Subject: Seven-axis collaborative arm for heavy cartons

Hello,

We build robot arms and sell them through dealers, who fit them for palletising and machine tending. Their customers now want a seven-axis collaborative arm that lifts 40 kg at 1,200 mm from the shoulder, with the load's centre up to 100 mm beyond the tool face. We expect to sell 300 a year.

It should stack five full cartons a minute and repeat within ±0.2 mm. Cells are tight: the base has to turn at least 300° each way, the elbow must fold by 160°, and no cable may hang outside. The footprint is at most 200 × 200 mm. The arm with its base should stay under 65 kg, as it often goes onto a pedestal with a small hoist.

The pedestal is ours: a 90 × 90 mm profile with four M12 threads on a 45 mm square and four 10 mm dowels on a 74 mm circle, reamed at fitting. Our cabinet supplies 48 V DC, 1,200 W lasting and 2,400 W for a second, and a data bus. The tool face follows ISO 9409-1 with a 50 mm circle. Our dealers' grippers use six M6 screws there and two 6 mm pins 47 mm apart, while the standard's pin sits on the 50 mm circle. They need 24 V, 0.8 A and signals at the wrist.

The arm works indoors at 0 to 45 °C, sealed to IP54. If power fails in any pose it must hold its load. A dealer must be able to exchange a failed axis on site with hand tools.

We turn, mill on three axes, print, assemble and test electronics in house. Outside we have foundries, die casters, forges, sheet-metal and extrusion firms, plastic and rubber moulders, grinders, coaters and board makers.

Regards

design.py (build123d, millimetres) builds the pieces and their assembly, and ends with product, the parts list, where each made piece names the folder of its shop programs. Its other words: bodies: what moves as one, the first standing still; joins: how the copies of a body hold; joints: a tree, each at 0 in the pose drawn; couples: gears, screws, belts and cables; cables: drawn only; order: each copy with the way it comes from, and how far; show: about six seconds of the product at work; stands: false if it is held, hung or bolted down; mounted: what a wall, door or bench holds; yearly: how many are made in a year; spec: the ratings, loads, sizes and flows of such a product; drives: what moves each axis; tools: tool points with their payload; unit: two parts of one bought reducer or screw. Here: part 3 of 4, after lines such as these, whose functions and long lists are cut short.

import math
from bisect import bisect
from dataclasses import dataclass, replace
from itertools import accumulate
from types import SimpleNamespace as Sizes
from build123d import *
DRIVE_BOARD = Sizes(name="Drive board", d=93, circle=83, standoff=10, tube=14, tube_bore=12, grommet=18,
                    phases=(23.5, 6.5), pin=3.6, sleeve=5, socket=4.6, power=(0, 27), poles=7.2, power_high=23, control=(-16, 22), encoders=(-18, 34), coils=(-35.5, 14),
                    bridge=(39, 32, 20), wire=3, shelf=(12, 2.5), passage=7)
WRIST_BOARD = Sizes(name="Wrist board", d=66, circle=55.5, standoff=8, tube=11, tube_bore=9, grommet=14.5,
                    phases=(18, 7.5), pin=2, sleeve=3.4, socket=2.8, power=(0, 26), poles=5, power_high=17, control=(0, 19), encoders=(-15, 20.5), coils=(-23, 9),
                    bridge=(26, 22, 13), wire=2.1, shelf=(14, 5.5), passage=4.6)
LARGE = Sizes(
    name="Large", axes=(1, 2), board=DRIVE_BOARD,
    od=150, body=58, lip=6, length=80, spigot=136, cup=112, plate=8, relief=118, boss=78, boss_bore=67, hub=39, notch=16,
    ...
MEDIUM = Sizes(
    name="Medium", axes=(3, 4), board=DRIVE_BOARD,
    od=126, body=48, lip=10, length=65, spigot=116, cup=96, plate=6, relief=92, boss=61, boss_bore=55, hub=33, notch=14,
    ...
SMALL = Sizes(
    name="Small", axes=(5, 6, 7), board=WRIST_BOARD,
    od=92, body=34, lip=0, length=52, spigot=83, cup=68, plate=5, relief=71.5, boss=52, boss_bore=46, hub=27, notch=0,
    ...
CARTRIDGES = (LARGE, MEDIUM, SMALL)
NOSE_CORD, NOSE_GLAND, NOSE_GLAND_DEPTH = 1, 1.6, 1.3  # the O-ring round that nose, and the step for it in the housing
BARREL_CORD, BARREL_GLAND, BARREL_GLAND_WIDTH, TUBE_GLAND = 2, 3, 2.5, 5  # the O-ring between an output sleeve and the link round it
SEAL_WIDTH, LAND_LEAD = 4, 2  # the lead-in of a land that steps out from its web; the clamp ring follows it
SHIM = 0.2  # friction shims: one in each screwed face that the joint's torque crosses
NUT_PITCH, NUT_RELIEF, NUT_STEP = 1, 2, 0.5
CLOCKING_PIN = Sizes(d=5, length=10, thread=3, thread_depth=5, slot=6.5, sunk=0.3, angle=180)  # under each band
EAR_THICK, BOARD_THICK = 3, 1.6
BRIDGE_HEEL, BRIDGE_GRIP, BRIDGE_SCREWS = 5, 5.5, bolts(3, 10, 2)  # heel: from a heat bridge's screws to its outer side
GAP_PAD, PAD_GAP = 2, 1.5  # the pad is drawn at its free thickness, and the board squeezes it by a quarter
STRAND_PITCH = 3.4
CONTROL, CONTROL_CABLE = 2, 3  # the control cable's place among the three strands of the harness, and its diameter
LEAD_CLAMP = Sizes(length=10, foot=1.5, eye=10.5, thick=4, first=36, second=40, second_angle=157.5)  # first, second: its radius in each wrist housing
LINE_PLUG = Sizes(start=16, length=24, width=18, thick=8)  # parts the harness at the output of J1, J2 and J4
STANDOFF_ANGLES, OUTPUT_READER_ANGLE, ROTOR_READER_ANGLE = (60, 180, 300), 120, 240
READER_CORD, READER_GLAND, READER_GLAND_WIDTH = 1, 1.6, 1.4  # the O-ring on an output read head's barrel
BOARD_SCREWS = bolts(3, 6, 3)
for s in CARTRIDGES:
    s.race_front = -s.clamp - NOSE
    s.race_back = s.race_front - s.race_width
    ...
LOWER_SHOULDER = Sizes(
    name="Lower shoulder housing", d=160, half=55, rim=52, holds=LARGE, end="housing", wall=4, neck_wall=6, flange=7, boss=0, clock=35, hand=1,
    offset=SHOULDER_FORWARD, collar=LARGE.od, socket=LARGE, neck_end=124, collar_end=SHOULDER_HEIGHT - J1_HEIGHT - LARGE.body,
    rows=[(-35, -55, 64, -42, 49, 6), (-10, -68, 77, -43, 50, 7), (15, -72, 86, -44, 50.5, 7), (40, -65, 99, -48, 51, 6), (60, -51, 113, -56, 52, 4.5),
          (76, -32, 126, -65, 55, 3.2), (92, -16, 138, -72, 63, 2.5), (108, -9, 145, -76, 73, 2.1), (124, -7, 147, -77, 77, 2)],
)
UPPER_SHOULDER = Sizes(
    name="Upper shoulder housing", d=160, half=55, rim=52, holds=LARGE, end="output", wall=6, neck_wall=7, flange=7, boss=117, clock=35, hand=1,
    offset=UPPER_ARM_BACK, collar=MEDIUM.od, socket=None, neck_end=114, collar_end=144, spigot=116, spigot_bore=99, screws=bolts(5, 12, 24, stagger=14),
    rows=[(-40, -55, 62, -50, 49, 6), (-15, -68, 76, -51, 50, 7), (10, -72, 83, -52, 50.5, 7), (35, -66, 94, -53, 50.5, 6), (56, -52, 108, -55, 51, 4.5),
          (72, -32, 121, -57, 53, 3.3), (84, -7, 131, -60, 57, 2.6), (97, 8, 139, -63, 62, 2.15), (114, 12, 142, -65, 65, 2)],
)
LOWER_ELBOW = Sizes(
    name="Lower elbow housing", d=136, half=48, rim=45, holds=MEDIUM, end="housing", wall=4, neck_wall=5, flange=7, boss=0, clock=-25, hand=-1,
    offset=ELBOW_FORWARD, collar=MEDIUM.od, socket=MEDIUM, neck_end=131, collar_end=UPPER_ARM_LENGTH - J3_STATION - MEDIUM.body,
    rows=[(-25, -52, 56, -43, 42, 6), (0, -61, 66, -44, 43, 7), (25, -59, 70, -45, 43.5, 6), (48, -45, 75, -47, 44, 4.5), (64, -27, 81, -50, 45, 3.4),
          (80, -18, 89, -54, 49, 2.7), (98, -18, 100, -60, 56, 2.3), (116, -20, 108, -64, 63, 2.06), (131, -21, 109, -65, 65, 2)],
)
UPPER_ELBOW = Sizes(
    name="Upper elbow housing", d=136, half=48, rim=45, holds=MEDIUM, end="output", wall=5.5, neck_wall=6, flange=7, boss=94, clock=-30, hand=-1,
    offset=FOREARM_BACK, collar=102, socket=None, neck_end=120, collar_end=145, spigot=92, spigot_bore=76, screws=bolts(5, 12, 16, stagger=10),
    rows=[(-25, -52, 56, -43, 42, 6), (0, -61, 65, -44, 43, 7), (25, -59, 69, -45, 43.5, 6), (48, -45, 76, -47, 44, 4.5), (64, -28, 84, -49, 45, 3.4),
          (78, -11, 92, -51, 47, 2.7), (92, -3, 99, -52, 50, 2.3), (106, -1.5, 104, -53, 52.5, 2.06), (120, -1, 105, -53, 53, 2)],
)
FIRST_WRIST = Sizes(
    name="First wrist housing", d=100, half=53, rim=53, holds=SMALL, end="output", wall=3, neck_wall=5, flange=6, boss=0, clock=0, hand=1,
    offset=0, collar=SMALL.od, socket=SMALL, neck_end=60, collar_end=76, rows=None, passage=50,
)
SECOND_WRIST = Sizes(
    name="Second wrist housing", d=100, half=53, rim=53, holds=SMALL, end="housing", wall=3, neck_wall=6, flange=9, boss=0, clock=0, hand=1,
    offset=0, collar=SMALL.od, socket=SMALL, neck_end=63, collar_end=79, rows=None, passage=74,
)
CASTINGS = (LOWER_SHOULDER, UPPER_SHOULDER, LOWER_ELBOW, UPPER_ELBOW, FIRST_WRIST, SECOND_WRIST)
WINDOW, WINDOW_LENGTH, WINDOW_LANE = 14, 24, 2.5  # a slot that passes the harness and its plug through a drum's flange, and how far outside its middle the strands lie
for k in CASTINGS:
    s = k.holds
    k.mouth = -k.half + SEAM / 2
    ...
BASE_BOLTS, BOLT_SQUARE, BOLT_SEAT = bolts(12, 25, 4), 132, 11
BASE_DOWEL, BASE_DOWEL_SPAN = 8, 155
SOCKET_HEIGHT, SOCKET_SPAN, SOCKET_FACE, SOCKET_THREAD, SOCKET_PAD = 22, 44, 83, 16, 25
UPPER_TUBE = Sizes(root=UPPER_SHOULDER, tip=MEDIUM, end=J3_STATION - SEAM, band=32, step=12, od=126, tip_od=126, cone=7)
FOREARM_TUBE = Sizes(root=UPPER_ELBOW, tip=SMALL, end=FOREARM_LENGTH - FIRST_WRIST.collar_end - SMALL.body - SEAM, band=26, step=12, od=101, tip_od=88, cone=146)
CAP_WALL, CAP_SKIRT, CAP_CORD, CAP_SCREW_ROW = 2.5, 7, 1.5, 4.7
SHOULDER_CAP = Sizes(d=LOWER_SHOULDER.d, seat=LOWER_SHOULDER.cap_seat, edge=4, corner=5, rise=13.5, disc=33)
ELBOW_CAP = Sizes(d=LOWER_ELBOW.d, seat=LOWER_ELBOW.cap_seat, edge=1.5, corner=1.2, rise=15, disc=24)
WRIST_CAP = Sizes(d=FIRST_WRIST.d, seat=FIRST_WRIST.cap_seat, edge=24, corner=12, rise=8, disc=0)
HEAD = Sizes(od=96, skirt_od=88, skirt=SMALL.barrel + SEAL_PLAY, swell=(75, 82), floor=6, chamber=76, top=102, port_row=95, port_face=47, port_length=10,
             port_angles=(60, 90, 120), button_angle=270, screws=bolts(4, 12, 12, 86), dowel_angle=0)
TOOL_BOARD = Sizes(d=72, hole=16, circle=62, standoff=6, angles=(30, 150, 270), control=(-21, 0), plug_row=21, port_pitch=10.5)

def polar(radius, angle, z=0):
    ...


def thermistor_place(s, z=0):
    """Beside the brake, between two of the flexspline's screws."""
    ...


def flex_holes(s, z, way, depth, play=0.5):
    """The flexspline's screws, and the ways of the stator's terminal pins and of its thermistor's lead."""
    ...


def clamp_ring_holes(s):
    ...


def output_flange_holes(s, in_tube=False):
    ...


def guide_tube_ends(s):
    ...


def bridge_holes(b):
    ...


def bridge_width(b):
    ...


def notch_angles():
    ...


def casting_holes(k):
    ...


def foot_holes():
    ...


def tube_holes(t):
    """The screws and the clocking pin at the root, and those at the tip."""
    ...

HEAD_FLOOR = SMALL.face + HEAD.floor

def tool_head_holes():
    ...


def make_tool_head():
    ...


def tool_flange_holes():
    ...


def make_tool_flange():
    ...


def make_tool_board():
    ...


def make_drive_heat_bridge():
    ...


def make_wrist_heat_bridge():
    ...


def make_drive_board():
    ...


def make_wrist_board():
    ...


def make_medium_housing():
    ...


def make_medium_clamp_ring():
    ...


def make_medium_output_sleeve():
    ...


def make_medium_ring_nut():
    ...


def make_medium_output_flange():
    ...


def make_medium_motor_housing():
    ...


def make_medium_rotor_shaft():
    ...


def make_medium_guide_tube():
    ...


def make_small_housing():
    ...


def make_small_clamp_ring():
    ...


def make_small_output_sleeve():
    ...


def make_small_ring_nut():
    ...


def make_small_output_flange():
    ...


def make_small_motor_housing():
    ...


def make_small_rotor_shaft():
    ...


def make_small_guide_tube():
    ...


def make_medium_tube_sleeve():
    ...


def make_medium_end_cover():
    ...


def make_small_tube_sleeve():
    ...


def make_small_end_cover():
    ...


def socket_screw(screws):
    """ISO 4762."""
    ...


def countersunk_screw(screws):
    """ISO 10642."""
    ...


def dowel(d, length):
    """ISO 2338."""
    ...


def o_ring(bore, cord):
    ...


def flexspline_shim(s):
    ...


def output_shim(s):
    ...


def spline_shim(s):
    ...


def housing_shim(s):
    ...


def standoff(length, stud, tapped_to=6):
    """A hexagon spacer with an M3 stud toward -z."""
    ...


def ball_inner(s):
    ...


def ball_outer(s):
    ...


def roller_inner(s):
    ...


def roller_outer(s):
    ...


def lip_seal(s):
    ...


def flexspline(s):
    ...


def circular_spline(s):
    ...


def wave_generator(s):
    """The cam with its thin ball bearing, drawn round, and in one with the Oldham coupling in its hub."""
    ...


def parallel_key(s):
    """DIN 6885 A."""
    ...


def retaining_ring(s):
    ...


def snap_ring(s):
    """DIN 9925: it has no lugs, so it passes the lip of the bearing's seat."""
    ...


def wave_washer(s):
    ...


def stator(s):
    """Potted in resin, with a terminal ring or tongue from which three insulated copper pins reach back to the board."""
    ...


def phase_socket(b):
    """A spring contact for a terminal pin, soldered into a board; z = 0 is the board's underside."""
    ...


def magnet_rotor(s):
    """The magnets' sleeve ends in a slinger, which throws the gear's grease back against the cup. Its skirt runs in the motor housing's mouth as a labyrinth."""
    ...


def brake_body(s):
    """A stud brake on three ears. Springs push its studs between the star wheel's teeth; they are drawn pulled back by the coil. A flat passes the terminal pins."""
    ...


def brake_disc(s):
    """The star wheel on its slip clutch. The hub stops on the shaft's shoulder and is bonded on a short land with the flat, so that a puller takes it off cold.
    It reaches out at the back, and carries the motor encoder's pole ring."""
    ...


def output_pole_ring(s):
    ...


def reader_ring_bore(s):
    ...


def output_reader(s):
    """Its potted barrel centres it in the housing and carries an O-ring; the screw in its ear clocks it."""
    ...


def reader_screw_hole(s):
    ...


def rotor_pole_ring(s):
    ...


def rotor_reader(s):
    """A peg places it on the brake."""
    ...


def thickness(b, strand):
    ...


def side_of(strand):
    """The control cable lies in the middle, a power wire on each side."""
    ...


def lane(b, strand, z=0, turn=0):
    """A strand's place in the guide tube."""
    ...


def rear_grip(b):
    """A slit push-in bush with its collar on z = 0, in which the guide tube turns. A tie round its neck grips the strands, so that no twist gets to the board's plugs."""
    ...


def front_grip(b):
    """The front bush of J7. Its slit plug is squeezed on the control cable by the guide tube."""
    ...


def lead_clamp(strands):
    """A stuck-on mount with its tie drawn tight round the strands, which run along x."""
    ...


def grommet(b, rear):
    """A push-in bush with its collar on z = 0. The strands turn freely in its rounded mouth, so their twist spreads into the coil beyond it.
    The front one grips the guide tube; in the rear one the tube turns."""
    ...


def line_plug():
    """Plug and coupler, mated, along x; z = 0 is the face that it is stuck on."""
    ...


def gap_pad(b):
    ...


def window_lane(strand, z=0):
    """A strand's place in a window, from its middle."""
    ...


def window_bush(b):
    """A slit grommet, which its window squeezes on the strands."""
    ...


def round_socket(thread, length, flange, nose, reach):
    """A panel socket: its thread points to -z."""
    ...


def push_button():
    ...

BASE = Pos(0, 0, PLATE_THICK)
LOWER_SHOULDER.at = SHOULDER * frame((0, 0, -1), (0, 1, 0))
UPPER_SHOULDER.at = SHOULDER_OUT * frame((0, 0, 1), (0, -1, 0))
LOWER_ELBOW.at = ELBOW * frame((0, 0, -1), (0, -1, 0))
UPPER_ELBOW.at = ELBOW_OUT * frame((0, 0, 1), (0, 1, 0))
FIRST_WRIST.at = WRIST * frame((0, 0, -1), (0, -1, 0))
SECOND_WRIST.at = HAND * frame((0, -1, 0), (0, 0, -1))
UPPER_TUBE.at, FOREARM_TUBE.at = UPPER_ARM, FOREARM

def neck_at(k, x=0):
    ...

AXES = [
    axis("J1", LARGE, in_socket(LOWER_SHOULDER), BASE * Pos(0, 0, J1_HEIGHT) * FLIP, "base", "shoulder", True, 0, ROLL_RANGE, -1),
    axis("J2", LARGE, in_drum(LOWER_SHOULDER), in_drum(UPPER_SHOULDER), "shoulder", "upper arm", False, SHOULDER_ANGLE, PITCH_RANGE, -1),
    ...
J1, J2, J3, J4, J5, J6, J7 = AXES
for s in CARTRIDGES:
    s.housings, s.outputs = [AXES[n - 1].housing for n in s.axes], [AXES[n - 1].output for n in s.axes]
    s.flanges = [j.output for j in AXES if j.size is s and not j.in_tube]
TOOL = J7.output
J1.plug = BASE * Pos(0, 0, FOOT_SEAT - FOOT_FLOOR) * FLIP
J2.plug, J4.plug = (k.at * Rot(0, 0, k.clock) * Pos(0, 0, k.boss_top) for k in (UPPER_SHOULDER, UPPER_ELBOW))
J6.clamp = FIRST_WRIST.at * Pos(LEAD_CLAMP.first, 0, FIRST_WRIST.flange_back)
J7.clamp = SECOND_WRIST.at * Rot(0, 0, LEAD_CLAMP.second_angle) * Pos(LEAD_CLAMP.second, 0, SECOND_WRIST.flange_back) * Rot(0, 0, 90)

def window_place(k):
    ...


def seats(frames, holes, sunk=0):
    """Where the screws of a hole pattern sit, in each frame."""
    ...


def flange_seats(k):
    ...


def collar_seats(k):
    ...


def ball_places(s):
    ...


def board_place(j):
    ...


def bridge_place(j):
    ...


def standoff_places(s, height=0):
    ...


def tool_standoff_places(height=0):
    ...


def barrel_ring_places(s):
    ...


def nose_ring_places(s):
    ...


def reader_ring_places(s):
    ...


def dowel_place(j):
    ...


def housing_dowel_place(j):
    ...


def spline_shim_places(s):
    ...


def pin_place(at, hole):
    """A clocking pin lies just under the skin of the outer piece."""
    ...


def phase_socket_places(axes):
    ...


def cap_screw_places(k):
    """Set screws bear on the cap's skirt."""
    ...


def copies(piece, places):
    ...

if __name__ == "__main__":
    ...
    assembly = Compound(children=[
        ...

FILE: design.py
        *copies(o_ring(LARGE.race, NOSE_CORD), nose_ring_places(LARGE)),  # Large nose O ring
        *copies(o_ring(LARGE.barrel - BARREL_GLAND, BARREL_CORD), barrel_ring_places(LARGE)),  # Large barrel O ring
        *copies(flexspline_shim(LARGE), LARGE.housings),  # Large flexspline shim
        *copies(output_shim(LARGE), LARGE.flanges),  # Large output shim
        *copies(spline_shim(LARGE), spline_shim_places(LARGE)),  # Large spline shim
        J2.housing * housing_shim(LARGE),  # Large housing shim-1
        *copies(flexspline(LARGE), LARGE.housings),  # Large flexspline
        *copies(wave_generator(LARGE), LARGE.housings),  # Large wave generator
        *copies(circular_spline(LARGE), LARGE.outputs),  # Large circular spline
        *copies(stator(LARGE), LARGE.housings),  # Large stator
        *copies(magnet_rotor(LARGE), LARGE.housings),  # Large rotor
        *copies(roller_outer(LARGE), LARGE.housings),  # Large roller bearing outer
        *copies(roller_inner(LARGE), LARGE.outputs),  # Large roller bearing inner
        *copies(lip_seal(LARGE), LARGE.housings),  # Large lip seal
        *copies(parallel_key(LARGE), LARGE.housings),  # Large key
        *copies(retaining_ring(LARGE), LARGE.housings),  # Large retaining ring
        *copies(snap_ring(LARGE), LARGE.housings),  # Large snap ring
        *copies(wave_washer(LARGE), LARGE.outputs),  # Large wave washer
        *copies(brake_body(LARGE), LARGE.housings),  # Large brake
        *copies(brake_disc(LARGE), LARGE.housings),  # Large brake disc
        *copies(output_pole_ring(LARGE), LARGE.outputs),  # Large output pole ring
        *copies(rotor_pole_ring(LARGE), LARGE.housings),  # Large rotor pole ring
        *copies(ball_inner(LARGE), ball_places(LARGE)),  # Large rotor bearing inner
        *copies(ball_outer(LARGE), ball_places(LARGE)),  # Large rotor bearing outer
        *copies(output_reader(LARGE), LARGE.housings),  # Large output read head
        *copies(o_ring(reader_ring_bore(LARGE), READER_CORD), reader_ring_places(LARGE)),  # Large read head O ring
        *copies(rotor_reader(LARGE), LARGE.housings),  # Large rotor read head
        *copies(socket_screw(LARGE.clamp_screws), seats(LARGE.housings, clamp_ring_holes(LARGE)[0])),  # Large clamp screw
        *copies(socket_screw(LARGE.flex_screws), seats(LARGE.housings, flex_holes(LARGE, LARGE.floor, 1, 0)[0])),  # Large flexspline screw
        *copies(socket_screw(LARGE.gear_screws), seats(LARGE.outputs, output_flange_holes(LARGE)[0])),  # Large spline screw
        *copies(socket_screw(LARGE.out_screws), seats([BASE], foot_holes().under[0]) + flange_seats(UPPER_SHOULDER)),  # Large output screw
        *copies(socket_screw(LARGE.back_screws), flange_seats(LOWER_SHOULDER)),  # Large housing screw
        *copies(countersunk_screw(LARGE.collar_screws), collar_seats(LOWER_SHOULDER)),  # Large collar screw
        *copies(dowel(LARGE.dowel, 10), [dowel_place(J1), dowel_place(J2), housing_dowel_place(J2)]),  # Large dowel
        *copies(make_medium_housing(), MEDIUM.housings),  # Medium housing
        *copies(make_medium_clamp_ring(), MEDIUM.housings),  # Medium clamp ring
        *copies(make_medium_motor_housing(), MEDIUM.housings),  # Medium motor housing
        *copies(make_medium_rotor_shaft(), MEDIUM.housings),  # Medium rotor shaft
        *copies(make_medium_output_sleeve(), MEDIUM.flanges),  # Medium output sleeve
        *copies(make_medium_ring_nut(), MEDIUM.outputs),  # Medium ring nut
        *copies(make_medium_output_flange(), MEDIUM.flanges),  # Medium output flange
        *copies(make_medium_guide_tube(), MEDIUM.outputs),  # Medium guide tube
        *copies(make_medium_tube_sleeve(), [J3.output]),  # Medium tube sleeve
        *copies(make_medium_end_cover(), [J3.output]),  # Medium end cover
        *copies(o_ring(MEDIUM.race, NOSE_CORD), nose_ring_places(MEDIUM)),  # Medium nose O ring
        *copies(o_ring(MEDIUM.barrel - BARREL_GLAND, BARREL_CORD), barrel_ring_places(MEDIUM)),  # Medium barrel O ring
        *copies(flexspline_shim(MEDIUM), MEDIUM.housings),  # Medium flexspline shim
        *copies(output_shim(MEDIUM), MEDIUM.flanges),  # Medium output shim
        *copies(spline_shim(MEDIUM), spline_shim_places(MEDIUM)),  # Medium spline shim
        J4.housing * housing_shim(MEDIUM),  # Medium housing shim-1
        *copies(flexspline(MEDIUM), MEDIUM.housings),  # Medium flexspline
        *copies(wave_generator(MEDIUM), MEDIUM.housings),  # Medium wave generator
        *copies(circular_spline(MEDIUM), MEDIUM.outputs),  # Medium circular spline
        *copies(stator(MEDIUM), MEDIUM.housings),  # Medium stator
        *copies(magnet_rotor(MEDIUM), MEDIUM.housings),  # Medium rotor
        *copies(roller_outer(MEDIUM), MEDIUM.housings),  # Medium roller bearing outer
        *copies(roller_inner(MEDIUM), MEDIUM.outputs),  # Medium roller bearing inner
        *copies(lip_seal(MEDIUM), MEDIUM.housings),  # Medium lip seal
        *copies(parallel_key(MEDIUM), MEDIUM.housings),  # Medium key
        *copies(retaining_ring(MEDIUM), MEDIUM.housings),  # Medium retaining ring
        *copies(snap_ring(MEDIUM), MEDIUM.housings),  # Medium snap ring
        *copies(wave_washer(MEDIUM), MEDIUM.outputs),  # Medium wave washer
        *copies(brake_body(MEDIUM), MEDIUM.housings),  # Medium brake
        *copies(brake_disc(MEDIUM), MEDIUM.housings),  # Medium brake disc
        *copies(output_pole_ring(MEDIUM), MEDIUM.outputs),  # Medium output pole ring
        *copies(rotor_pole_ring(MEDIUM), MEDIUM.housings),  # Medium rotor pole ring
        *copies(ball_inner(MEDIUM), ball_places(MEDIUM)),  # Medium rotor bearing inner
        *copies(ball_outer(MEDIUM), ball_places(MEDIUM)),  # Medium rotor bearing outer
        *copies(output_reader(MEDIUM), MEDIUM.housings),  # Medium output read head
        *copies(o_ring(reader_ring_bore(MEDIUM), READER_CORD), reader_ring_places(MEDIUM)),  # Medium read head O ring
        *copies(rotor_reader(MEDIUM), MEDIUM.housings),  # Medium rotor read head
        *copies(socket_screw(MEDIUM.clamp_screws), seats(MEDIUM.housings, clamp_ring_holes(MEDIUM)[0])),  # Medium clamp screw
        *copies(socket_screw(MEDIUM.flex_screws), seats(MEDIUM.housings, flex_holes(MEDIUM, MEDIUM.floor, 1, 0)[0])),  # Medium flexspline screw
        *copies(socket_screw(MEDIUM.gear_screws), seats(MEDIUM.outputs, output_flange_holes(MEDIUM)[0])),  # Medium spline screw
        *copies(socket_screw(MEDIUM.out_screws), flange_seats(UPPER_ELBOW)),  # Medium output screw
        *copies(socket_screw(MEDIUM.back_screws), flange_seats(LOWER_ELBOW)),  # Medium housing screw
        *copies(countersunk_screw(MEDIUM.collar_screws), collar_seats(LOWER_ELBOW)),  # Medium collar screw
        *copies(dowel(MEDIUM.dowel, 10), [dowel_place(J4), housing_dowel_place(J4)]),  # Medium dowel
        *copies(make_small_housing(), SMALL.housings),  # Small housing
        *copies(make_small_clamp_ring(), SMALL.housings),  # Small clamp ring
        *copies(make_small_motor_housing(), SMALL.housings),  # Small motor housing
        *copies(make_small_rotor_shaft(), SMALL.housings),  # Small rotor shaft
        *copies(make_small_output_sleeve(), SMALL.flanges),  # Small output sleeve
        *copies(make_small_ring_nut(), SMALL.outputs),  # Small ring nut
        *copies(make_small_output_flange(), SMALL.flanges),  # Small output flange
        *copies(make_small_guide_tube(), SMALL.outputs),  # Small guide tube
        *copies(make_small_tube_sleeve(), [J5.output]),  # Small tube sleeve
        *copies(make_small_end_cover(), [J5.output]),  # Small end cover
        *copies(o_ring(SMALL.race, NOSE_CORD), nose_ring_places(SMALL)),  # Small nose O ring
        *copies(o_ring(SMALL.barrel - BARREL_GLAND, BARREL_CORD), barrel_ring_places(SMALL)),  # Small barrel O ring
        *copies(flexspline_shim(SMALL), SMALL.housings),  # Small flexspline shim
        *copies(output_shim(SMALL), SMALL.flanges),  # Small output shim
        *copies(spline_shim(SMALL), spline_shim_places(SMALL)),  # Small spline shim
        J7.housing * housing_shim(SMALL),  # Small housing shim-1
        *copies(flexspline(SMALL), SMALL.housings),  # Small flexspline
        *copies(wave_generator(SMALL), SMALL.housings),  # Small wave generator
        *copies(circular_spline(SMALL), SMALL.outputs),  # Small circular spline
        *copies(stator(SMALL), SMALL.housings),  # Small stator
        *copies(magnet_rotor(SMALL), SMALL.housings),  # Small rotor
        *copies(roller_outer(SMALL), SMALL.housings),  # Small roller bearing outer
        *copies(roller_inner(SMALL), SMALL.outputs),  # Small roller bearing inner
        *copies(lip_seal(SMALL), SMALL.housings),  # Small lip seal
        *copies(parallel_key(SMALL), SMALL.housings),  # Small key
        *copies(retaining_ring(SMALL), SMALL.housings),  # Small retaining ring
        *copies(snap_ring(SMALL), SMALL.housings),  # Small snap ring
        *copies(wave_washer(SMALL), SMALL.outputs),  # Small wave washer
        *copies(brake_body(SMALL), SMALL.housings),  # Small brake
        *copies(brake_disc(SMALL), SMALL.housings),  # Small brake disc
        *copies(output_pole_ring(SMALL), SMALL.outputs),  # Small output pole ring
        *copies(rotor_pole_ring(SMALL), SMALL.housings),  # Small rotor pole ring
        *copies(ball_inner(SMALL), ball_places(SMALL)),  # Small rotor bearing inner
        *copies(ball_outer(SMALL), ball_places(SMALL)),  # Small rotor bearing outer
        *copies(output_reader(SMALL), SMALL.housings),  # Small output read head
        *copies(o_ring(reader_ring_bore(SMALL), READER_CORD), reader_ring_places(SMALL)),  # Small read head O ring
        *copies(rotor_reader(SMALL), SMALL.housings),  # Small rotor read head
        *copies(socket_screw(SMALL.clamp_screws), seats(SMALL.housings, clamp_ring_holes(SMALL)[0])),  # Small clamp screw
        *copies(socket_screw(SMALL.flex_screws), seats(SMALL.housings, flex_holes(SMALL, SMALL.floor, 1, 0)[0])),  # Small flexspline screw
        *copies(socket_screw(SMALL.gear_screws), seats(SMALL.outputs, output_flange_holes(SMALL)[0])),  # Small spline screw
        *copies(socket_screw(SMALL.out_screws), flange_seats(FIRST_WRIST) + seats([TOOL], tool_head_holes().top[0])),  # Small output screw
        *copies(socket_screw(SMALL.back_screws), flange_seats(SECOND_WRIST)),  # Small housing screw
        *copies(countersunk_screw(SMALL.collar_screws), collar_seats(FIRST_WRIST) + collar_seats(SECOND_WRIST)),  # Small collar screw
        *copies(dowel(SMALL.dowel, 10), [dowel_place(J6), dowel_place(J7), housing_dowel_place(J7), TOOL * Pos(polar(HEAD.screws.circle / 2, HEAD.dowel_angle, HEAD.top - 6))]),  # Small dowel
        *copies(make_drive_board(), [board_place(j) for j in AXES[:4]]),  # Drive board
        *copies(phase_socket(DRIVE_BOARD), phase_socket_places(AXES[:4])),  # Drive phase socket
        *copies(make_drive_heat_bridge(), [bridge_place(j) for j in AXES[:4]]),  # Drive heat bridge
        *copies(gap_pad(DRIVE_BOARD), [bridge_place(j) for j in AXES[:4]]),  # Drive thermal pad
        *copies(standoff(DRIVE_BOARD.standoff, 8), standoff_places(LARGE) + standoff_places(MEDIUM)),  # Drive standoff
        *copies(rear_grip(DRIVE_BOARD), [board_place(j) * Pos(0, 0, BOARD_THICK) for j in AXES[:4]]),  # Drive rear grommet
        *copies(grommet(DRIVE_BOARD, rear=False), [j.output * Pos(0, 0, j.size.pilot_top) for j in AXES[:4]]),  # Drive front grommet
        *copies(make_wrist_board(), [board_place(j) for j in AXES[4:]]),  # Wrist board
        *copies(phase_socket(WRIST_BOARD), phase_socket_places(AXES[4:])),  # Wrist phase socket
        *copies(make_wrist_heat_bridge(), [bridge_place(j) for j in AXES[4:]]),  # Wrist heat bridge
        *copies(gap_pad(WRIST_BOARD), [bridge_place(j) for j in AXES[4:]]),  # Wrist thermal pad
        *copies(standoff(WRIST_BOARD.standoff, 8), standoff_places(SMALL)),  # Wrist standoff
        *copies(rear_grip(WRIST_BOARD), [board_place(j) * Pos(0, 0, BOARD_THICK) for j in (J5, J6)]),  # Wrist rear grommet
        *copies(grommet(WRIST_BOARD, rear=False), [j.output * Pos(0, 0, j.size.pilot_top) for j in (J5, J6)]),  # Wrist front grommet
        board_place(J7) * Pos(0, 0, BOARD_THICK) * grommet(WRIST_BOARD, rear=True),  # Tool rear grommet-1
        TOOL * Pos(0, 0, SMALL.pilot_top) * front_grip(WRIST_BOARD),  # Tool front grommet-1
        J6.clamp * lead_clamp(range(3)),  # Wrist lead clamp-1
        J7.clamp * lead_clamp([CONTROL]),  # Tool lead clamp-1
        *copies(socket_screw(BOARD_SCREWS), [at for s in CARTRIDGES for at in standoff_places(s, s.board.standoff + BOARD_THICK)] + tool_standoff_places(TOOL_BOARD.standoff + BOARD_THICK)),  # Board screw
        *copies(socket_screw(BOARD_SCREWS), [at for j in AXES for at in seats([j.housing], reader_screw_hole(j.size))]),  # Read head screw
        *copies(socket_screw(BRIDGE_SCREWS), [at for j in AXES for at in seats([bridge_place(j)], bridge_holes(j.size.board))]),  # Bridge screw
        window_place(UPPER_SHOULDER) * window_bush(DRIVE_BOARD),  # Shoulder harness bush-1
        window_place(UPPER_ELBOW) * window_bush(WRIST_BOARD),  # Elbow harness bush-1
        *copies(line_plug(), [J1.plug, J2.plug]),  # Line plug
        J4.plug * line_plug(),  # Fused line plug-1
        TOOL * make_tool_head(),  # Tool head-1
        TOOL * make_tool_flange(),  # Tool flange-1
        TOOL * Pos(0, 0, HEAD_FLOOR + TOOL_BOARD.standoff) * make_tool_board(),  # Tool board-1
        *copies(standoff(TOOL_BOARD.standoff, 5, 5), tool_standoff_places()),  # Tool standoff
        *copies(round_socket(8, HEAD.port_length, 11.5, 8, 9), seats([TOOL], tool_head_holes().ports)[:3]),  # Tool socket
        seats([TOOL], tool_head_holes().ports)[3] * push_button(),  # Free drive button-1
        *copies(socket_screw(HEAD.screws), seats([TOOL], tool_flange_holes()[1])),  # Flange screw
    ])


# ---------------------------------------------------------------- product
COATED, BAND_GREY = "#26262a paint", "#3c3c41 rubber"
BLACK_NBR = {"material": "rubber NBR", "finish": "black rubber"}
BLACK_FKM = {"material": "rubber FKM", "finish": "black rubber"}  # the bushes on the hot guide tubes
pieces, bodies, joins, order = {}, {name: [] for name in (J1.parent, *(j.child for j in AXES), *(j.rotor for j in AXES))}, [], []
taken = {}


def made(name, material, finish, **words):
    pieces[name] = {"folder": name.lower().replace(" ", "_"), "material": material, "finish": finish, **words}


def bought(name, sold_as, **words):
    pieces[name] = {"bought": sold_as, **words}


def screw(name, standard, screws, **words):
    bought(name, f"{standard} M{screws.m}x{screws.length}", **words)


def thread(male, d, pitch, start, end):
    return {"male": male, "d": d, "pitch": pitch, "from": [0, 0, start], "to": [0, 0, end]}


def take(name, body, count=1):
    """The next copies of a piece, given to a body."""
    first = taken.get(name, 0)
    taken[name] = first + count
    copies = [f"{name}-{i + 1}" for i in range(first, first + count)]
    bodies[body] += copies
    return copies


def point(at, p=(0, 0, 0)):
    return [round(v, 4) for v in (at * Pos(Vector(p))).position]


def heading(at, way=(0, 0, 1)):
    return [round(v, 6) for v in (at * Pos(Vector(way))).position - at.position]


def put(copies, at=None, way=1, travel=0, **words):
    return {"put": copies, **({"from": heading(at, (0, 0, way)), "travel": travel} if at is not None else {}), **words}


def put_each(copies, places, travel=30):
    """Parts that each come in along their own axis."""
    return [put([copy], at, 1, travel) for copy, at in zip(copies, places)]


def join(a, b, how):
    joins.append([a[0], b[0], how])


made("Mounting plate", "aluminium 6061-T6", "aluminium")
for name in ("Foot", *(k.name for k in CASTINGS)):
    made(name, "aluminium A356", COATED)
for name in ("Base sleeve", "Upper arm tube", "Forearm tube", "Shoulder cap", "Elbow cap", "Wrist cap", "Tool head"):
    made(name, "aluminium 6061-T6", COATED)
made("Tool flange", "aluminium 7075-T6", "aluminium")
for name in ("Shoulder disc", "Elbow disc"):
    made(name, "ABS", "#f2b63c plastic")
for name in ("Base band", "Arm band", "Elbow band", "Forearm band", "Wrist band"):
    made(name, "rubber EPDM", BAND_GREY)
made("Shoulder ring", "rubber EPDM", "#26262a rubber")
for name in ("Drive board", "Wrist board", "Tool board"):
    made(name, "FR4", "green")

for s in CARTRIDGES:
    n, g = s.name, s.grams
    made(f"{n} housing", "aluminium 6061-T6", COATED)
    made(f"{n} clamp ring", "aluminium 7075-T6", COATED)
    for sleeve, flange in [("output sleeve", "output flange")] + [("tube sleeve", "end cover")] * bool(s.seat_screws):
        made(f"{n} {sleeve}", "aluminium 7075-T6", "aluminium", threads=[thread(True, s.journal, NUT_PITCH, s.pole_front, s.race_back + 0.5 - NUT_RELIEF)])
        made(f"{n} {flange}", "aluminium 7075-T6", "aluminium")
    made(f"{n} ring nut", "steel C45", "steel", threads=[thread(False, s.journal, NUT_PITCH, s.nut_back, s.race_back)])
    made(f"{n} motor housing", "aluminium 7075-T6", "aluminium")
    made(f"{n} rotor shaft", "alloy steel 42CrMo4", "steel")
    made(f"{n} guide tube", "aluminium 6061-T6", "aluminium")  # it bears the motor's heat and grows with the joint; its bushes cover the deburred ends
    gear = f"strain wave reducer component set, size {s.gear}, ratio {s.ratio}, long cup, with Oldham coupling"
    motor = f"frameless servo motor {s.stator} x {s.stack}, 48 V, {s.torque} N m {s.amps} A, potted, with terminal pins and thermistor"
    roller = f"crossed roller bearing {s.journal} x {s.race} x {s.race_width}, full complement"
    brake = f"spring-applied stud brake with slip clutch, 24 V, {s.holding} N m"
    bought(f"{n} flexspline", gear, material="steel", finish="steel", grams=g.flexspline)
    bought(f"{n} circular spline", gear, material="steel", finish="blackened steel", grams=g.spline)
    bought(f"{n} wave generator", gear, material="steel", finish="steel", grams=g.wave)
    bought(f"{n} stator", motor, material="steel", finish="copper", grams=g.stator)
    bought(f"{n} rotor", motor, material="steel", finish="chrome", grams=g.rotor)
    bought(f"{n} roller bearing inner", roller, material="steel", finish="steel", grams=round(0.48 * g.race))
    bought(f"{n} roller bearing outer", roller, material="steel", finish="steel", grams=round(0.52 * g.race))
    bought(f"{n} rotor bearing inner", f"BEARING {s.ball}")  # the 2RS kind, with FKM seals and grease for 150 C; the rear one closes the motor's room toward brake and board
    bought(f"{n} rotor bearing outer", f"BEARING {s.ball}")
    bought(f"{n} brake", brake, material="steel", finish="zinc steel", grams=round(0.88 * g.brake))
    bought(f"{n} brake disc", brake, material="steel", finish="blackened steel", grams=round(0.12 * g.brake))
    bought(f"{n} lip seal", f"rotary shaft seal {s.land} x {s.seal} x {SEAL_WIDTH}, NBR", material="rubber NBR", finish="black rubber")
    bought(f"{n} nose O ring", f"ORING {s.race}x{NOSE_CORD}")
    bought(f"{n} barrel O ring", f"ORING {s.barrel - BARREL_GLAND}x{BARREL_CORD}")
    bought(f"{n} read head O ring", f"ORING {reader_ring_bore(s)}x{READER_CORD}")
    for place in ("flexspline", "spline", "output", "housing"):
        bought(f"{n} {place} shim", f"friction shim {SHIM}, diamond-coated steel, friction 0.5", material="steel", finish="steel")
    bought(f"{n} key", f"parallel key DIN 6885 A {s.key} x {s.key} x {s.key_length}", material="steel", finish="steel")
    bought(f"{n} retaining ring", f"retaining ring DIN 471 for shaft {s.shaft}", material="spring steel", finish="blackened steel", flexible=True)
    bought(f"{n} snap ring", f"snap ring DIN 9925 for shaft {s.ball_bore}", material="spring steel", finish="blackened steel", flexible=True)
    bought(f"{n} wave washer", f"wave spring washer for bearing {s.ball}", material="spring steel", finish="steel")
    bought(f"{n} output pole ring", f"two-track magnetic pole ring {s.poles} mm for absolute encoder", material="steel", finish="dark grey plastic", grams=round(s.poles / 5))
    bought(f"{n} output read head", f"absolute encoder read head {s.reader} mm, 20 bit, 3.3 V", material="PA6-GF30", finish="black plastic", grams=2)
    bought(f"{n} rotor pole ring", f"magnetic pole ring {s.tail + 9} mm for motor encoder", material="steel", finish="dark grey plastic", grams=round(s.tail / 2.5))
    bought(f"{n} rotor read head", "motor encoder read head, 16 bit, 3.3 V, with battery-free turn counter", material="PA6-GF30", finish="black plastic", grams=1)
    for name, b in (("clamp", s.clamp_screws), ("flexspline", s.flex_screws), ("spline", s.gear_screws), ("output", s.out_screws), ("housing", s.back_screws)):
        screw(f"{n} {name} screw", "ISO4762", b)
    screw(f"{n} collar screw", "ISO10642", s.collar_screws)
    bought(f"{n} dowel", f"ISO2338 {s.dowel}x10")
for b, n in ((DRIVE_BOARD, "Drive"), (WRIST_BOARD, "Wrist")):
    bought(f"{n} standoff", f"hexagon spacer M3 x {b.standoff}, male-female", material="brass", finish="brass",
           threads=[thread(True, 3, 0.5, 0, -8), thread(False, 3, 0.5, b.standoff, b.standoff - 6)])
    made(f"{n} heat bridge", "aluminium 6061-T6", "aluminium")
    bought(f"{n} thermal pad", f"ultra-soft thermal gap pad {bridge_width(b)} x {b.bridge[1]} x {GAP_PAD}, 6 W/m K, self-adhesive, die-cut", material="silicone", finish="blue rubber")
    bought(f"{n} front grommet", f"open push-in cable bush {b.grommet} x {b.tube}", **BLACK_FKM)
    bought(f"{n} rear grommet", f"slit strain-relief bush {b.grommet} x {b.tube} for three leads, with cable tie", **BLACK_FKM)
    bought(f"{n} phase socket", f"spring contact socket for a {b.pin} mm pin, gold-plated, {80 if b is DRIVE_BOARD else 30} A", material="brass", finish="brass")
bought("Tool standoff", f"hexagon spacer M3 x {TOOL_BOARD.standoff}, male-female, short stud", material="brass", finish="brass", threads=[thread(True, 3, 0.5, 0, -5), thread(False, 3, 0.5, TOOL_BOARD.standoff, TOOL_BOARD.standoff - 5)])
bought("Line plug", "keyed in-line plug and coupler, 2 poles 60 A and 5 poles 2 A, with strain-relief hoods, in an adhesive clip", material="PA6", finish="yellow plastic", grams=12)
bought("Fused line plug", "keyed in-line plug and coupler, 2 poles with a 15 A 58 V blade fuse and 5 poles 2 A, with strain-relief hoods, in an adhesive clip", material="PA6", finish="yellow plastic", grams=13)
screw("Board screw", "ISO4762", BOARD_SCREWS)
screw("Read head screw", "ISO4762", BOARD_SCREWS)

bought("Clocking pin", f"pull-out dowel DIN 7979 D {CLOCKING_PIN.d} m6 x {CLOCKING_PIN.length}, with an M{CLOCKING_PIN.thread} pulling thread", material="steel", finish="steel")
for name, b in (("Shoulder", DRIVE_BOARD), ("Elbow", WRIST_BOARD)):
    bought(f"{name} harness bush", f"slit oblong strain-relief grommet {WINDOW_LENGTH} x {WINDOW} for leads of {b.wire}, {b.wire} and {CONTROL_CABLE} mm", **BLACK_NBR)
bought("Tool rear grommet", f"open push-in cable bush {WRIST_BOARD.grommet} x {WRIST_BOARD.tube}, running fit", **BLACK_FKM)
bought("Tool front grommet", f"slit strain-relief bush {WRIST_BOARD.grommet} x {WRIST_BOARD.tube} for one lead", **BLACK_FKM)
bought("Wrist lead clamp", "adhesive cable tie mount, wide, with tie", material="PA6", finish="white plastic")
bought("Tool lead clamp", "adhesive cable tie mount, narrow, with tie", material="PA6", finish="white plastic")
screw("Bridge screw", "ISO4762", BRIDGE_SCREWS)
bought("Cap set screw", "ISO4026 M3x3", finish="blackened steel")
bought("Sleeve set screw", "ISO4026 M3x3", finish="blackened steel")
bought("Base dowel", f"ISO2338 {BASE_DOWEL}x20")
screw("Base bolt", "ISO4762", BASE_BOLTS)
screw("Root screw", "ISO10642", UPPER_SHOULDER.screws)
screw("Upper arm screw", "ISO10642", MEDIUM.seat_screws)
screw("Forearm screw", "ISO10642", SMALL.seat_screws)
screw("Flange screw", "ISO4762", HEAD.screws)
for name, c in (("Shoulder", SHOULDER_CAP), ("Elbow", ELBOW_CAP), ("Wrist", WRIST_CAP)):
    bought(f"{name} O ring", f"ORING {c.seat - 2 * CAP_CORD:g}x{CAP_CORD}")
for name, sold_as in (("Power socket", "L-coded power socket, M16 x 1.5 panel thread, 63 V, 2 x 16 A a pole, and earth"),
                      ("Data socket", "A-coded control socket, M16 x 1.5 panel thread, 5 poles, 60 V 4 A, shielded")):
    bought(name, sold_as, material="zinc", finish="black paint", grams=35, threads=[thread(True, SOCKET_THREAD, 1.5, 0, -16)])
bought("Tool socket", "M8 panel socket, 24 V 3 A", material="brass", finish="chrome", grams=6, threads=[thread(True, 8, 1, 0, -HEAD.port_length)])
bought("Free drive button", "push button M8 x 1, 24 V, IP67", material="brass", finish="chrome", grams=5, threads=[thread(True, 8, 1, 0, -HEAD.port_length)])


# Every screw is set with medium thread lock, which also closes the holes that are tapped right through; it stands as no join
# The shoulders of the links' spigots, those of base sleeve and tool flange, and a housing's seat in its drum get a sealant that never sets and parts by hand
def cartridge(j):
    """Builds one joint aside, as a unit."""
    s, at, n = j.size, j.housing, j.size.name
    family = s.board.name.split()[0]
    leads = "Tool" if j is J7 else family
    fixed, turning, rotor = (lambda name, count=1, body=body: take(f"{n} {name}", body, count) for body in (j.fixed, j.turning, j.rotor))
    far = s.length + s.pilot_top + 10
    j.shell, clamp, seal, outer = fixed("housing"), fixed("clamp ring"), fixed("lip seal"), fixed("roller bearing outer")
    j.sleeve, inner, nut, poles = turning("tube sleeve" if j.in_tube else "output sleeve"), turning("roller bearing inner"), turning("ring nut"), turning("output pole ring")
    j.flex, can, j.stator = fixed("flexspline"), fixed("motor housing"), fixed("stator")
    rear, front = fixed("rotor bearing outer") + rotor("rotor bearing inner"), turning("rotor bearing outer") + rotor("rotor bearing inner")
    shaft, j.magnets, key, j.wave, clip, ring = rotor("rotor shaft"), rotor("rotor"), rotor("key"), rotor("wave generator"), rotor("retaining ring"), rotor("snap ring")
    j.spline, j.flange, washer, tube = turning("circular spline"), turning("end cover" if j.in_tube else "output flange"), turning("wave washer"), turning("guide tube")
    brake, wheel, eyes = fixed("brake") + rotor("brake disc"), rotor("rotor pole ring"), fixed("output read head") + fixed("rotor read head")
    board, bush, grip = take(s.board.name, j.fixed), take(f"{leads} rear grommet", j.fixed), take(f"{leads} front grommet", j.turning)
    bridge, pad, sockets = take(f"{family} heat bridge", j.fixed), take(f"{family} thermal pad", j.fixed), take(f"{family} phase socket", j.fixed, 3)
    join(nut, j.sleeve, "glue")  # thread lock, which lets go when warmed
    # The stator's heat-conducting adhesive beds its rear end winding on the motor housing's floor. It also fills the holes or windows of its pins and lead,
    # level with the floor's back, so that no grease gets to brake and board.
    for a, b, how in ((seal, clamp, "press"), (pad, bridge, "glue"), (poles, j.sleeve, "glue"), (j.stator, can, "glue"), (rear, can, "glue"),
                      (rear[1:], shaft, "press"), (front[1:], shaft, "press"), (j.magnets, shaft, "glue"), (clip, shaft, "snap"), (ring, shaft, "snap"), (brake[1:], shaft, "glue"), (wheel, brake[1:], "glue"),
                      (eyes[1:], brake, "glue"), (bush, board, "press"), (grip, j.flange, "press"), (tube, grip, "press"), *(([socket], board, "solder") for socket in sockets)):
        join(a, b, how)
    return {"group": j.name, "steps": [
        {"group": f"{j.name} clamp", "steps": [put(clamp), put(seal, at, 1, 20), put(fixed("nose O ring"), at, -1, 10)]},
        {"group": f"{j.name} motor", "steps": [put(can), put(j.stator, at, 1, far)]},
        {"group": f"{j.name} shaft", "steps": [put(shaft), put(j.magnets, at, -1, far), put(rear, at, -1, 80), put(ring, at, -1, 80), {"put": key, "from": heading(at, (1, 0, 0)), "travel": 10},
                                               put(j.wave, at, 1, 40), put(clip, at, 1, 20), put(front, at, 1, 20)]},
        {"group": f"{j.name} cover", "steps": [put(j.flange), put(washer, at, -1, 20), put(grip, at, 1, 10)]},
        {"group": f"{j.name} brake", "steps": [put(brake), put(wheel, at, -1, 10), put(eyes[1:], at, -1, 10)]},
        {"group": f"{j.name} read head", "steps": [put(eyes[:1]), put(fixed("read head O ring"), at, 1, 10)]},
        {"group": f"{j.name} board", "steps": [put(board), put(sockets, at, 1, 15), put(bush, at, -1, 10)]},
        put(j.sleeve), put([f"@{j.name} clamp"], at, -1, 60), put(inner + outer, at, -1, 40), put(nut, at, -1, 20), put(poles, at, -1, 10),
        put(j.shell, at, -1, 60), put(fixed("clamp screw", s.clamp_screws.count), at, 1, far),
        put(fixed("flexspline shim"), at, 1, far), put(j.flex, at, 1, far), put([f"@{j.name} motor"], at, 1, far), put(fixed("flexspline screw", s.flex_screws.count), at, -1, far),
        # The circular spline goes on its pilot while the cup is still round. The wave generator comes last, turned slowly on a mandrel through the shaft.
        put(turning("spline shim"), at, 1, 40), put(j.spline, at, 1, 40), put([f"@{j.name} shaft"], at, 1, far), put(turning("spline shim"), at, 1, 30),
        put([f"@{j.name} cover"], at, 1, 30), put(turning("spline screw", s.gear_screws.count), at, 1, 50),
        put([f"@{j.name} read head"], at, -1, 50), put(take("Read head screw", j.fixed), at, -1, 50), put([f"@{j.name} brake"], at, -1, 70), put(take(f"{family} standoff", j.fixed, 3), at, -1, 50),
        put(bridge, at, -1, 50), put(take("Bridge screw", j.fixed, BRIDGE_SCREWS.count), at, -1, 50), put(pad, at, -1, 40),
        put(tube, at, -1, far), put([f"@{j.name} board"], at, -1, 30), put(take("Board screw", j.fixed, BOARD_SCREWS.count), at, -1, 30),
        put(turning("barrel O ring"), in_place="opened")]}  # stretched over the barrel into its groove, not cut open


def pressed_dowel(s, body, into, at, way):
    pin = take(f"{s.name} dowel", body)
    join(pin, into, "press")
    return put(pin, at, way, 15)


def output_screws(j):
    return put(take(f"{j.size.name} output screw", j.turning, j.size.out_screws.count), j.output, 1, 70)


def housing_screws(j):
    return put(take(f"{j.size.name} housing screw", j.fixed, j.size.back_screws.count - 1), j.housing, -1, 80)


def radial_screws(name, body, at, holes):
    return put_each(take(name, body, len(holes.places)), seats([at], holes))


def band(name, body, on):
    """A band is stretched over its row of screws."""
    copy = take(name, body)
    join(copy, on, "press")  # it grips by its own stretch, and is rolled aside to reach the screws
    return put(copy, in_place="opened")  # a closed ring, slid over the link's end before the next piece goes on


def spigot(outer, body, at, hole):
    """A spigot stops on its shoulder and a pin clocks it; its countersunk screws then draw the outer piece down on it. Nothing is bonded:
    with the band rolled aside, the pin drawn by a screw and the screws out, the link slides off."""
    pin = take("Clocking pin", body)
    join(pin, outer, "press")
    return put(pin, pin_place(at, hole), 1, 20)


def collar(k, j, copy, name):
    """Fastens a casting on the spigot of a roll joint."""
    holes = casting_holes(k)
    return [spigot(copy, j.fixed, k.at, holes.pin), *radial_screws(f"{j.size.name} collar screw", j.fixed, k.at, holes.collar), band(name, j.fixed, copy)]


def tube(t, j, name, screws, bands):
    """A tube goes on its casting, and the next joint into the tube as far as its shoulder."""
    copy, (near, near_pin, far, far_pin) = take(name, j.parent), tube_holes(t)
    return [put(copy, t.at, 1, 40), spigot(copy, j.parent, t.at, near_pin), *radial_screws("Root screw", j.parent, t.at, near), band(bands[0], j.parent, copy),
            put([f"@{j.name}"], t.at, 1, 120), spigot(copy, j.parent, t.at, far_pin), *radial_screws(screws, j.parent, t.at, far), band(bands[1], j.parent, copy)]


def bush(k, name, body, casting):
    copy = take(f"{name} harness bush", body)
    join(copy, casting, "press")
    return put(copy, k.at, 1, 25)


def tie_mount(j, name, body, casting):
    copy = take(f"{name} lead clamp", body)
    join(copy, casting, "glue")
    return put(copy, j.clamp, 1, 60)


def plug(j, casting, name="Line plug"):
    copy = take(name, j.turning)
    join(copy, casting, "glue")  # only its clip is stuck on; plug and coupler come out of it and apart
    return put(copy, j.plug, 1, 40)


def cap(k, body, family):
    cover, ring, name = take(f"{family} cap", body), take(f"{family} O ring", body), f"{k.name} cap"
    steps = [put(cover), put(ring, k.at, -1, 15)]
    if family != "Wrist":
        disc = take(f"{family} disc", body)
        join(disc, cover, "glue")
        steps.append(put(disc, k.at, 1, 10))
    return [{"group": name, "steps": steps}, put([f"@{name}"], k.at, 1, 30), *put_each(take("Cap set screw", body, 3), cap_screw_places(k), 10)]


units = [cartridge(j) for j in AXES]
plate, foot, sleeve, pins = take("Mounting plate", "base"), take("Foot", "base"), take("Base sleeve", "base"), take("Base dowel", "base", 2)
LINKS = ("shoulder", "upper arm", "elbow", "forearm", "wrist", "hand")
cast = [take(k.name, body) for k, body in zip(CASTINGS, LINKS)]
head, flange = take("Tool head", "tool"), take("Tool flange", "tool")
for j, unit in zip(AXES, units):
    if not j.in_tube:
        unit["steps"] += [pressed_dowel(j.size, j.turning, j.flange, j.output, 1), put(take(f"{j.size.name} output shim", j.turning), j.output, 1, 15)]
    if not j.inverted:
        unit["steps"] += [pressed_dowel(j.size, j.fixed, j.shell, j.housing, -1), put(take(f"{j.size.name} housing shim", j.fixed), j.housing, -1, 15)]
for pin in pins:
    join([pin], plate, "press")

order += [
    *units,
    {"group": "foot", "steps": [
        put(foot), put(sleeve, BASE, 1, 20), *put_each(take("Sleeve set screw", "base", 3), seats([BASE], foot_holes().side[0]), 10),
        *put_each(take("Power socket", "base") + take("Data socket", "base"), seats([BASE], foot_holes().front[1])), put(["@J1"], BASE, 1, 130), output_screws(J1), plug(J1, foot)]},
    put(plate), put(pins, BASE, 1, 30), put(["@foot"], BASE, 1, 30), put(take("Base bolt", "base", 4), BASE, 1, 130),
    put(cast[0], J1.housing, -1, 40), *collar(LOWER_SHOULDER, J1, cast[0], "Base band"),
    put(["@J2"], J2.housing, 1, 110), housing_screws(J2), band("Shoulder ring", "shoulder", cast[0]), put(cast[1], J2.output, 1, 120), output_screws(J2),
    bush(UPPER_SHOULDER, "Shoulder", "upper arm", cast[1]), plug(J2, cast[1]),
    *tube(UPPER_TUBE, J3, "Upper arm tube", "Upper arm screw", ("Arm band", "Arm band")),
    put(cast[2], J3.housing, -1, 40), *collar(LOWER_ELBOW, J3, cast[2], "Elbow band"),
    put(["@J4"], J4.housing, 1, 100), housing_screws(J4), put(cast[3], J4.output, 1, 110), output_screws(J4), bush(UPPER_ELBOW, "Elbow", "forearm", cast[3]), plug(J4, cast[3], "Fused line plug"),
    *tube(FOREARM_TUBE, J5, "Forearm tube", "Forearm screw", ("Forearm band", "Wrist band")),
    {"group": "first wrist", "steps": [put(cast[4]), put(["@J6"], J6.output, -1, 100), output_screws(J6), tie_mount(J6, "Wrist", "wrist", cast[4])]},
    put(["@first wrist"], J5.housing, -1, 40), *collar(FIRST_WRIST, J5, cast[4], "Wrist band"),
    put(cast[5], J6.housing, -1, 40), *collar(SECOND_WRIST, J6, cast[5], "Wrist band"),
    put(["@J7"], J7.housing, 1, 70), housing_screws(J7), tie_mount(J7, "Tool", "hand", cast[5]),
    put(head, TOOL, 1, 100), output_screws(J7), put(take("Tool standoff", "tool", 3), TOOL, 1, 40), put(take("Tool board", "tool"), TOOL, 1, 30),
    put(take("Board screw", "tool", 3), TOOL, 1, 30),
    *put_each(take("Tool socket", "tool", 3) + take("Free drive button", "tool"), seats([TOOL], tool_head_holes().ports)),
    pressed_dowel(SMALL, "tool", head, TOOL, 1), put(flange, TOOL, 1, 20), put(take("Flange screw", "tool", HEAD.screws.count), TOOL, 1, 30),
    *[step for k, body, family in zip(CASTINGS, LINKS, ("Shoulder", "Shoulder", "Elbow", "Elbow", "Wrist", "Wrist")) for step in cap(k, body, family)],
]

# ---------------------------------------------------------------- cables
BEND = 3.1  # bend radius, in cable diameters
STRANDS = ("red rubber", "black rubber", "grey rubber")  # motor supply, return, control cable
CONTROL_PLUG = 10  # the top of the control cable's mated plug
LEAD_WIRE, LEAD_PLUG = 1, 7.5  # diameter and top of the plug, for the leads of encoders, brake and thermistor
J1.exit, J2.exit, J3.exit, J4.exit, J5.exit, J6.exit, J7.exit = 90, UPPER_SHOULDER.clock, 270, UPPER_ELBOW.clock, 90, 0, 0  # how the strands lie at a tube's front end
# Loose coils take up each roll joint's turn by opening and closing: first and last radius, whole turns, and rise in a turn.
FOOT_COIL = Sizes(first=25, last=49, turns=3, rise=0, level=17)  # flat, the strands one over the other
LINK_COIL = Sizes(first=24, last=24, turns=5, rise=14, level=14)  # in a link's tube, the strands as three starts
WRIST_COIL = Sizes(first=25, last=25, turns=6, rise=4, level=18)  # under a wrist cap, the strands side by side
PLUG_LOOP, PLUG_ENTRY = 42, ((-12, -42), (8, -STRAND_PITCH), (LINE_PLUG.start, -STRAND_PITCH))  # the loop round a drum's boss, and its way into the plug


def cable(d, finish, corners):
    """A cable through its corners, each (body, place in the robot) and a radius if it is wider than the least, bent round every corner."""
    through, places, last = [], [Vector(c[1]) for c in corners], None
    ways = [(b - a).normalized() for a, b in zip(places, places[1:])]
    for (body, _, *radius), p, before, after in zip(corners, places, ways[:1] + ways, ways + ways[-1:]):
        cut = max([BEND * d, *radius]) * math.tan(math.radians(before.get_angle(after)) / 2)
        for q, way in ((p - before * cut, before), (p + after * cut, after)) if cut > 0.2 else ((p, after),):
            if not (radius and (q - last).length < 1):
                through.append([body, [round(v, 2) for v in q], [round(v, 4) for v in way]])
                last = q
    return {"d": d, "finish": finish, "through": through}


def coil(c, angle, z):
    """The corners (place, radius) of a coil that winds anticlockwise about z, from that angle round to it again."""
    count = 4 * c.turns
    side = lambda i, up: polar(c.first + (c.last - c.first) * i / count, angle + 90 * i, up)
    corners = [(side(i, z + c.rise * (i + 0.5) / 4) + side(i + 1, 0), c.first + (c.last - c.first) * (i + 0.5) / count) for i in range(count)]
    tighter = lambda place, radius: (place, radius - BEND * CONTROL_CABLE - 1.5)  # leaves room for the bend into the coil
    return [(side(0, z), 0), tighter(*corners[0]), *corners[1:-1], tighter(*corners[-1]), (side(count, z + c.rise * c.turns), 0)]


def beside(corners, left):
    """The same way, so far to its left as seen from +z."""
    ways = [Vector((b - a).X, (b - a).Y).normalized() for (a, _), (b, _) in zip(corners, corners[1:])]
    across = [Vector(0, 0, 1).cross(a + b) / (1 + a.dot(b)) for a, b in zip(ways[:1] + ways, ways + ways[-1:])]
    return [(p + way * left, radius and radius - left) for (p, radius), way in zip(corners, across)]


def laid(body, at, corners):
    return [(body, point(at, p), *[radius] * bool(radius)) for p, radius in corners]


def on_board(j, *places):
    return [(j.fixed, point(board_place(j), p)) for p in places]


def socket_of(j, strand, side):
    """A strand's pin on a drive board, and the corner over its plug. Side 1 leads into the guide tube, side -1 into the link."""
    b = j.size.board
    x, y, plug = (*b.control, CONTROL_PLUG) if strand == CONTROL else (b.power[0] + (0.5 - strand) * b.poles, b.power[1], b.power_high)
    return (x, side * y, BOARD_THICK), (x, side * y, plug + BEND * thickness(b, strand))


def through_joint(j, strand):
    """From the board to the tube's front end; the power wires wind round the control cable."""
    (pin, over), (rear, front), b = socket_of(j, strand, 1), guide_tube_ends(j.size), j.size.board
    end = (j.housing.inverse() * j.output * Pos(lane(b, 0, 0, j.exit))).position
    half_turn = math.degrees(math.atan2(end.Y, end.X)) / 2
    places = [lane(b, strand, j.size.board_under - over[2]), lane(b, strand, rear + 2), lane(b, strand, (rear + front) / 2, half_turn)]
    return [*on_board(j, pin, over), *((j.fixed, point(j.housing, p)) for p in places), (j.turning, point(j.output, lane(b, strand, front - 6, j.exit)))]


def to_plug(j, strand):
    """A joint's own lead, from its board through the guide tube and round a loop to the plug at its output. In the foot the loop begins as a coil."""
    b, high, r, left = j.size.board, LINE_PLUG.thick / 2, PLUG_LOOP, -side_of(strand) * STRAND_PITCH
    entry = [(Vector(*p, high), 0) for p in PLUG_ENTRY]
    if j is J1:
        c, level = FOOT_COIL, FOOT_COIL.level - left
        down, (_, (first, _), *wound, _) = lane(b, strand, level, 90), coil(c, 180, level)
        way = [(down, 0), (down - Vector(c.first, 0), 0), (first + Vector(c.first / 2, 0), 0), *wound,
               *beside([(Vector(-c.last, 0), 0), (Vector(-c.last, -r, level - 6), 0), *entry], left)[1:]]
    else:
        loop = [(Vector(x, y, high - 1), radius) for x, y, radius in ((0, r, 0), (-r, r, 0.6 * r), (-r, -r, 0.5 * r))]
        way = [(lane(b, strand, high), 0), *beside([(Vector(), 0), *loop, *entry], left)[1:]]
    return [*through_joint(j, strand), *laid(j.turning, j.plug, way)]


def from_plug(j, strand):
    return point(j.plug, (LINE_PLUG.start + LINE_PLUG.length, (1 - strand) * STRAND_PITCH, LINE_PLUG.thick / 2))


def from_base(strand):
    y, end = SOCKET_SPAN / 2 if strand == CONTROL else (strand - 0.5) * 4 - SOCKET_SPAN / 2, from_plug(J1, strand)
    lag = (0.8, -0.8, 0)[strand]
    return [("base", p) for p in (*(point(BASE, (x, y, SOCKET_HEIGHT)) for x in (SOCKET_FACE - 16, SOCKET_FACE - 22.5 - lag)), Vector(end) + Vector(6.5 - lag, 0, 0), end)]


def through_knuckle(a, b, strand):
    """From a roll joint's board up the neck, and through the notch in the pitch joint's housing."""
    s, (pin, _), (end, over) = b.size, socket_of(a, strand, -1), socket_of(b, strand, -1)
    y, z = (strand - 1) * STRAND_PITCH, (s.length + s.board_under + BOARD_THICK) / 2 - 0.5
    return [*on_board(a, pin, (*pin[:2], 34)), *on_board(b, (s.spigot / 2 + 14, y, z), (s.cup / 2 - 6, y, z), (s.cup / 2 - 24, y, over[2]), over, end)]


def through_link(a, k, b, strand):
    """From the plug under a drum's cap, through the grommet in the flange, and along the link through a coil into the next joint."""
    board, level = b.size.board, b.size.pilot_top + LINK_COIL.level
    window = [point(window_place(k), window_lane(strand, z)) for z in (k.boss_top + LINE_PLUG.thick / 2 - k.flange_front, -25)]
    free = [from_plug(a, strand), *window, point(neck_at(k), (0, -2 * window_lane(strand).Y, k.neck_end - 8))]
    wound = [(lane(board, strand, level, b.exit), 0), *coil(LINK_COIL, b.exit + (0, 180, 90)[strand], level)[:-1]]
    return [*((a.child, p) for p in free), *laid(a.child, b.output, wound[::-1]), *through_joint(b, strand)[::-1]]


def through_first_wrist(strand):
    """Up between J5's board and J6's sleeve, through the clamp on the flange, and down the middle of a coil."""
    k, c = FIRST_WRIST, WRIST_COIL
    high, wound = k.flange_back + LEAD_CLAMP.eye, coil(c, 90, k.flange_back + c.level)
    way = [(Vector(k.room / 2 + (1 if strand == CONTROL else -2.2), 0, high), 0), (Vector(c.first - 1, 0, high), 0), (wound[0][0] + Vector(4, 0), 0), *wound[1:], (Vector(0, 0, wound[-1][0].Z), 0)]
    lanes = point(J6.output, lane(WRIST_BOARD, strand, SMALL.face + wound[-1][0].Z - k.flange_front, J6.exit))
    return [*on_board(J5, *socket_of(J5, strand, -1)), *laid("wrist", k.at, beside(way, side_of(strand) * STRAND_PITCH)[:-1]), ("wrist", lanes), *through_joint(J6, strand)[::-1]]


def through_second_wrist(strand):
    (pin, over), (end, _), high = socket_of(J6, strand, -1), socket_of(J7, strand, -1), (17, 21, 20)[strand]
    over, rise = (*over[:2], over[2] + 2.4 * (strand == 1)), SMALL.length + SMALL.board_under - SECOND_WRIST.flange_front
    return [*on_board(J6, pin, over, (high, over[1] - 3 * (strand == 1), over[2])), *on_board(J7, (*end[:2], high + rise), end)]


def on_tool(*places):
    return [("tool", point(TOOL, p)) for p in places]


PLUG_ROW = HEAD_FLOOR + TOOL_BOARD.standoff + BOARD_THICK + 2.2


def into_tool():
    """From J7's board through the clamp on the flange, round a coil under the cap, and down the guide tube."""
    k, (pin, _) = SECOND_WRIST, socket_of(J7, CONTROL, 1)
    wound = coil(WRIST_COIL, 270, k.flange_back + WRIST_COIL.level + 2)
    clamped = [(Vector(x, 0, LEAD_CLAMP.eye), 0) for x in (-15, 9)]
    return [*on_board(J7, pin), *laid("hand", k.at, [(Vector(*pin[:2], k.flange_back + LEAD_CLAMP.eye), 0)]), *laid("hand", J7.clamp, clamped),
            *laid("hand", k.at, [(wound[0][0] - Vector(WRIST_COIL.first, 0), 0), *wound[1:], (Vector(0, 0, wound[-1][0].Z), 0)]),
            *through_joint(J7, CONTROL)[3:], *on_tool((0, 0, PLUG_ROW), (*TOOL_BOARD.control, PLUG_ROW))]


def twin(place, across, way, d=LEAD_WIRE):
    """Two leads side by side."""
    return [cable(d, finish, place(*(Vector(p) + Vector(across) * side * 0.55 * d for p in way))) for side, finish in zip((1, -1), STRANDS)]


def joint_leads(j):
    """The leads of the two encoders, the thermistor and the brake, each round the board's edge to a socket on its top."""
    s, b = j.size, j.size.board
    low, high, probe = -5, LEAD_PLUG + BEND * LEAD_WIRE, thermistor_place(s)
    starts = [[polar(s.tail / 2 + 10.75, -ROTOR_READER_ANGLE, 2.5 - b.standoff)],
              [(probe.X, -probe.Y, z) for z in (s.board_under - s.terminal_face, low)],
              [polar(s.brake / 2 - 1, 210, -b.standoff)],
              [polar(s.reader_radius, -OUTPUT_READER_ANGLE, -b.standoff - 1)]]
    sockets = [(x, side * y) for (x, y), side in ((b.encoders, 1), (b.coils, 1), (b.coils, -1), (b.encoders, -1))]
    ways = [(a, [*start, *(polar(b.d / 2 - 1.2, a, z) for z in (low, high)), (*socket, high), (*socket, BOARD_THICK)]) for a, start, socket in zip(notch_angles(), starts, sockets)]
    return [lead for a, way in ways for lead in twin(lambda *places: on_board(j, *places), polar(1, a + 90), way)]


HARNESS = [
    (DRIVE_BOARD, from_base), *((DRIVE_BOARD, lambda strand, j=j: to_plug(j, strand)) for j in (J1, J2, J4)),
    (DRIVE_BOARD, lambda strand: through_knuckle(J1, J2, strand)), (DRIVE_BOARD, lambda strand: through_link(J2, UPPER_SHOULDER, J3, strand)),
    (DRIVE_BOARD, lambda strand: through_knuckle(J3, J4, strand)), (WRIST_BOARD, lambda strand: through_link(J4, UPPER_ELBOW, J5, strand)),
    (WRIST_BOARD, through_first_wrist), (WRIST_BOARD, through_second_wrist)]
TOOL_PLUGS = [*((side * TOOL_BOARD.port_pitch, TOOL_BOARD.plug_row) for side in (1, 0, -1)), (TOOL_BOARD.port_pitch, -TOOL_BOARD.plug_row)]
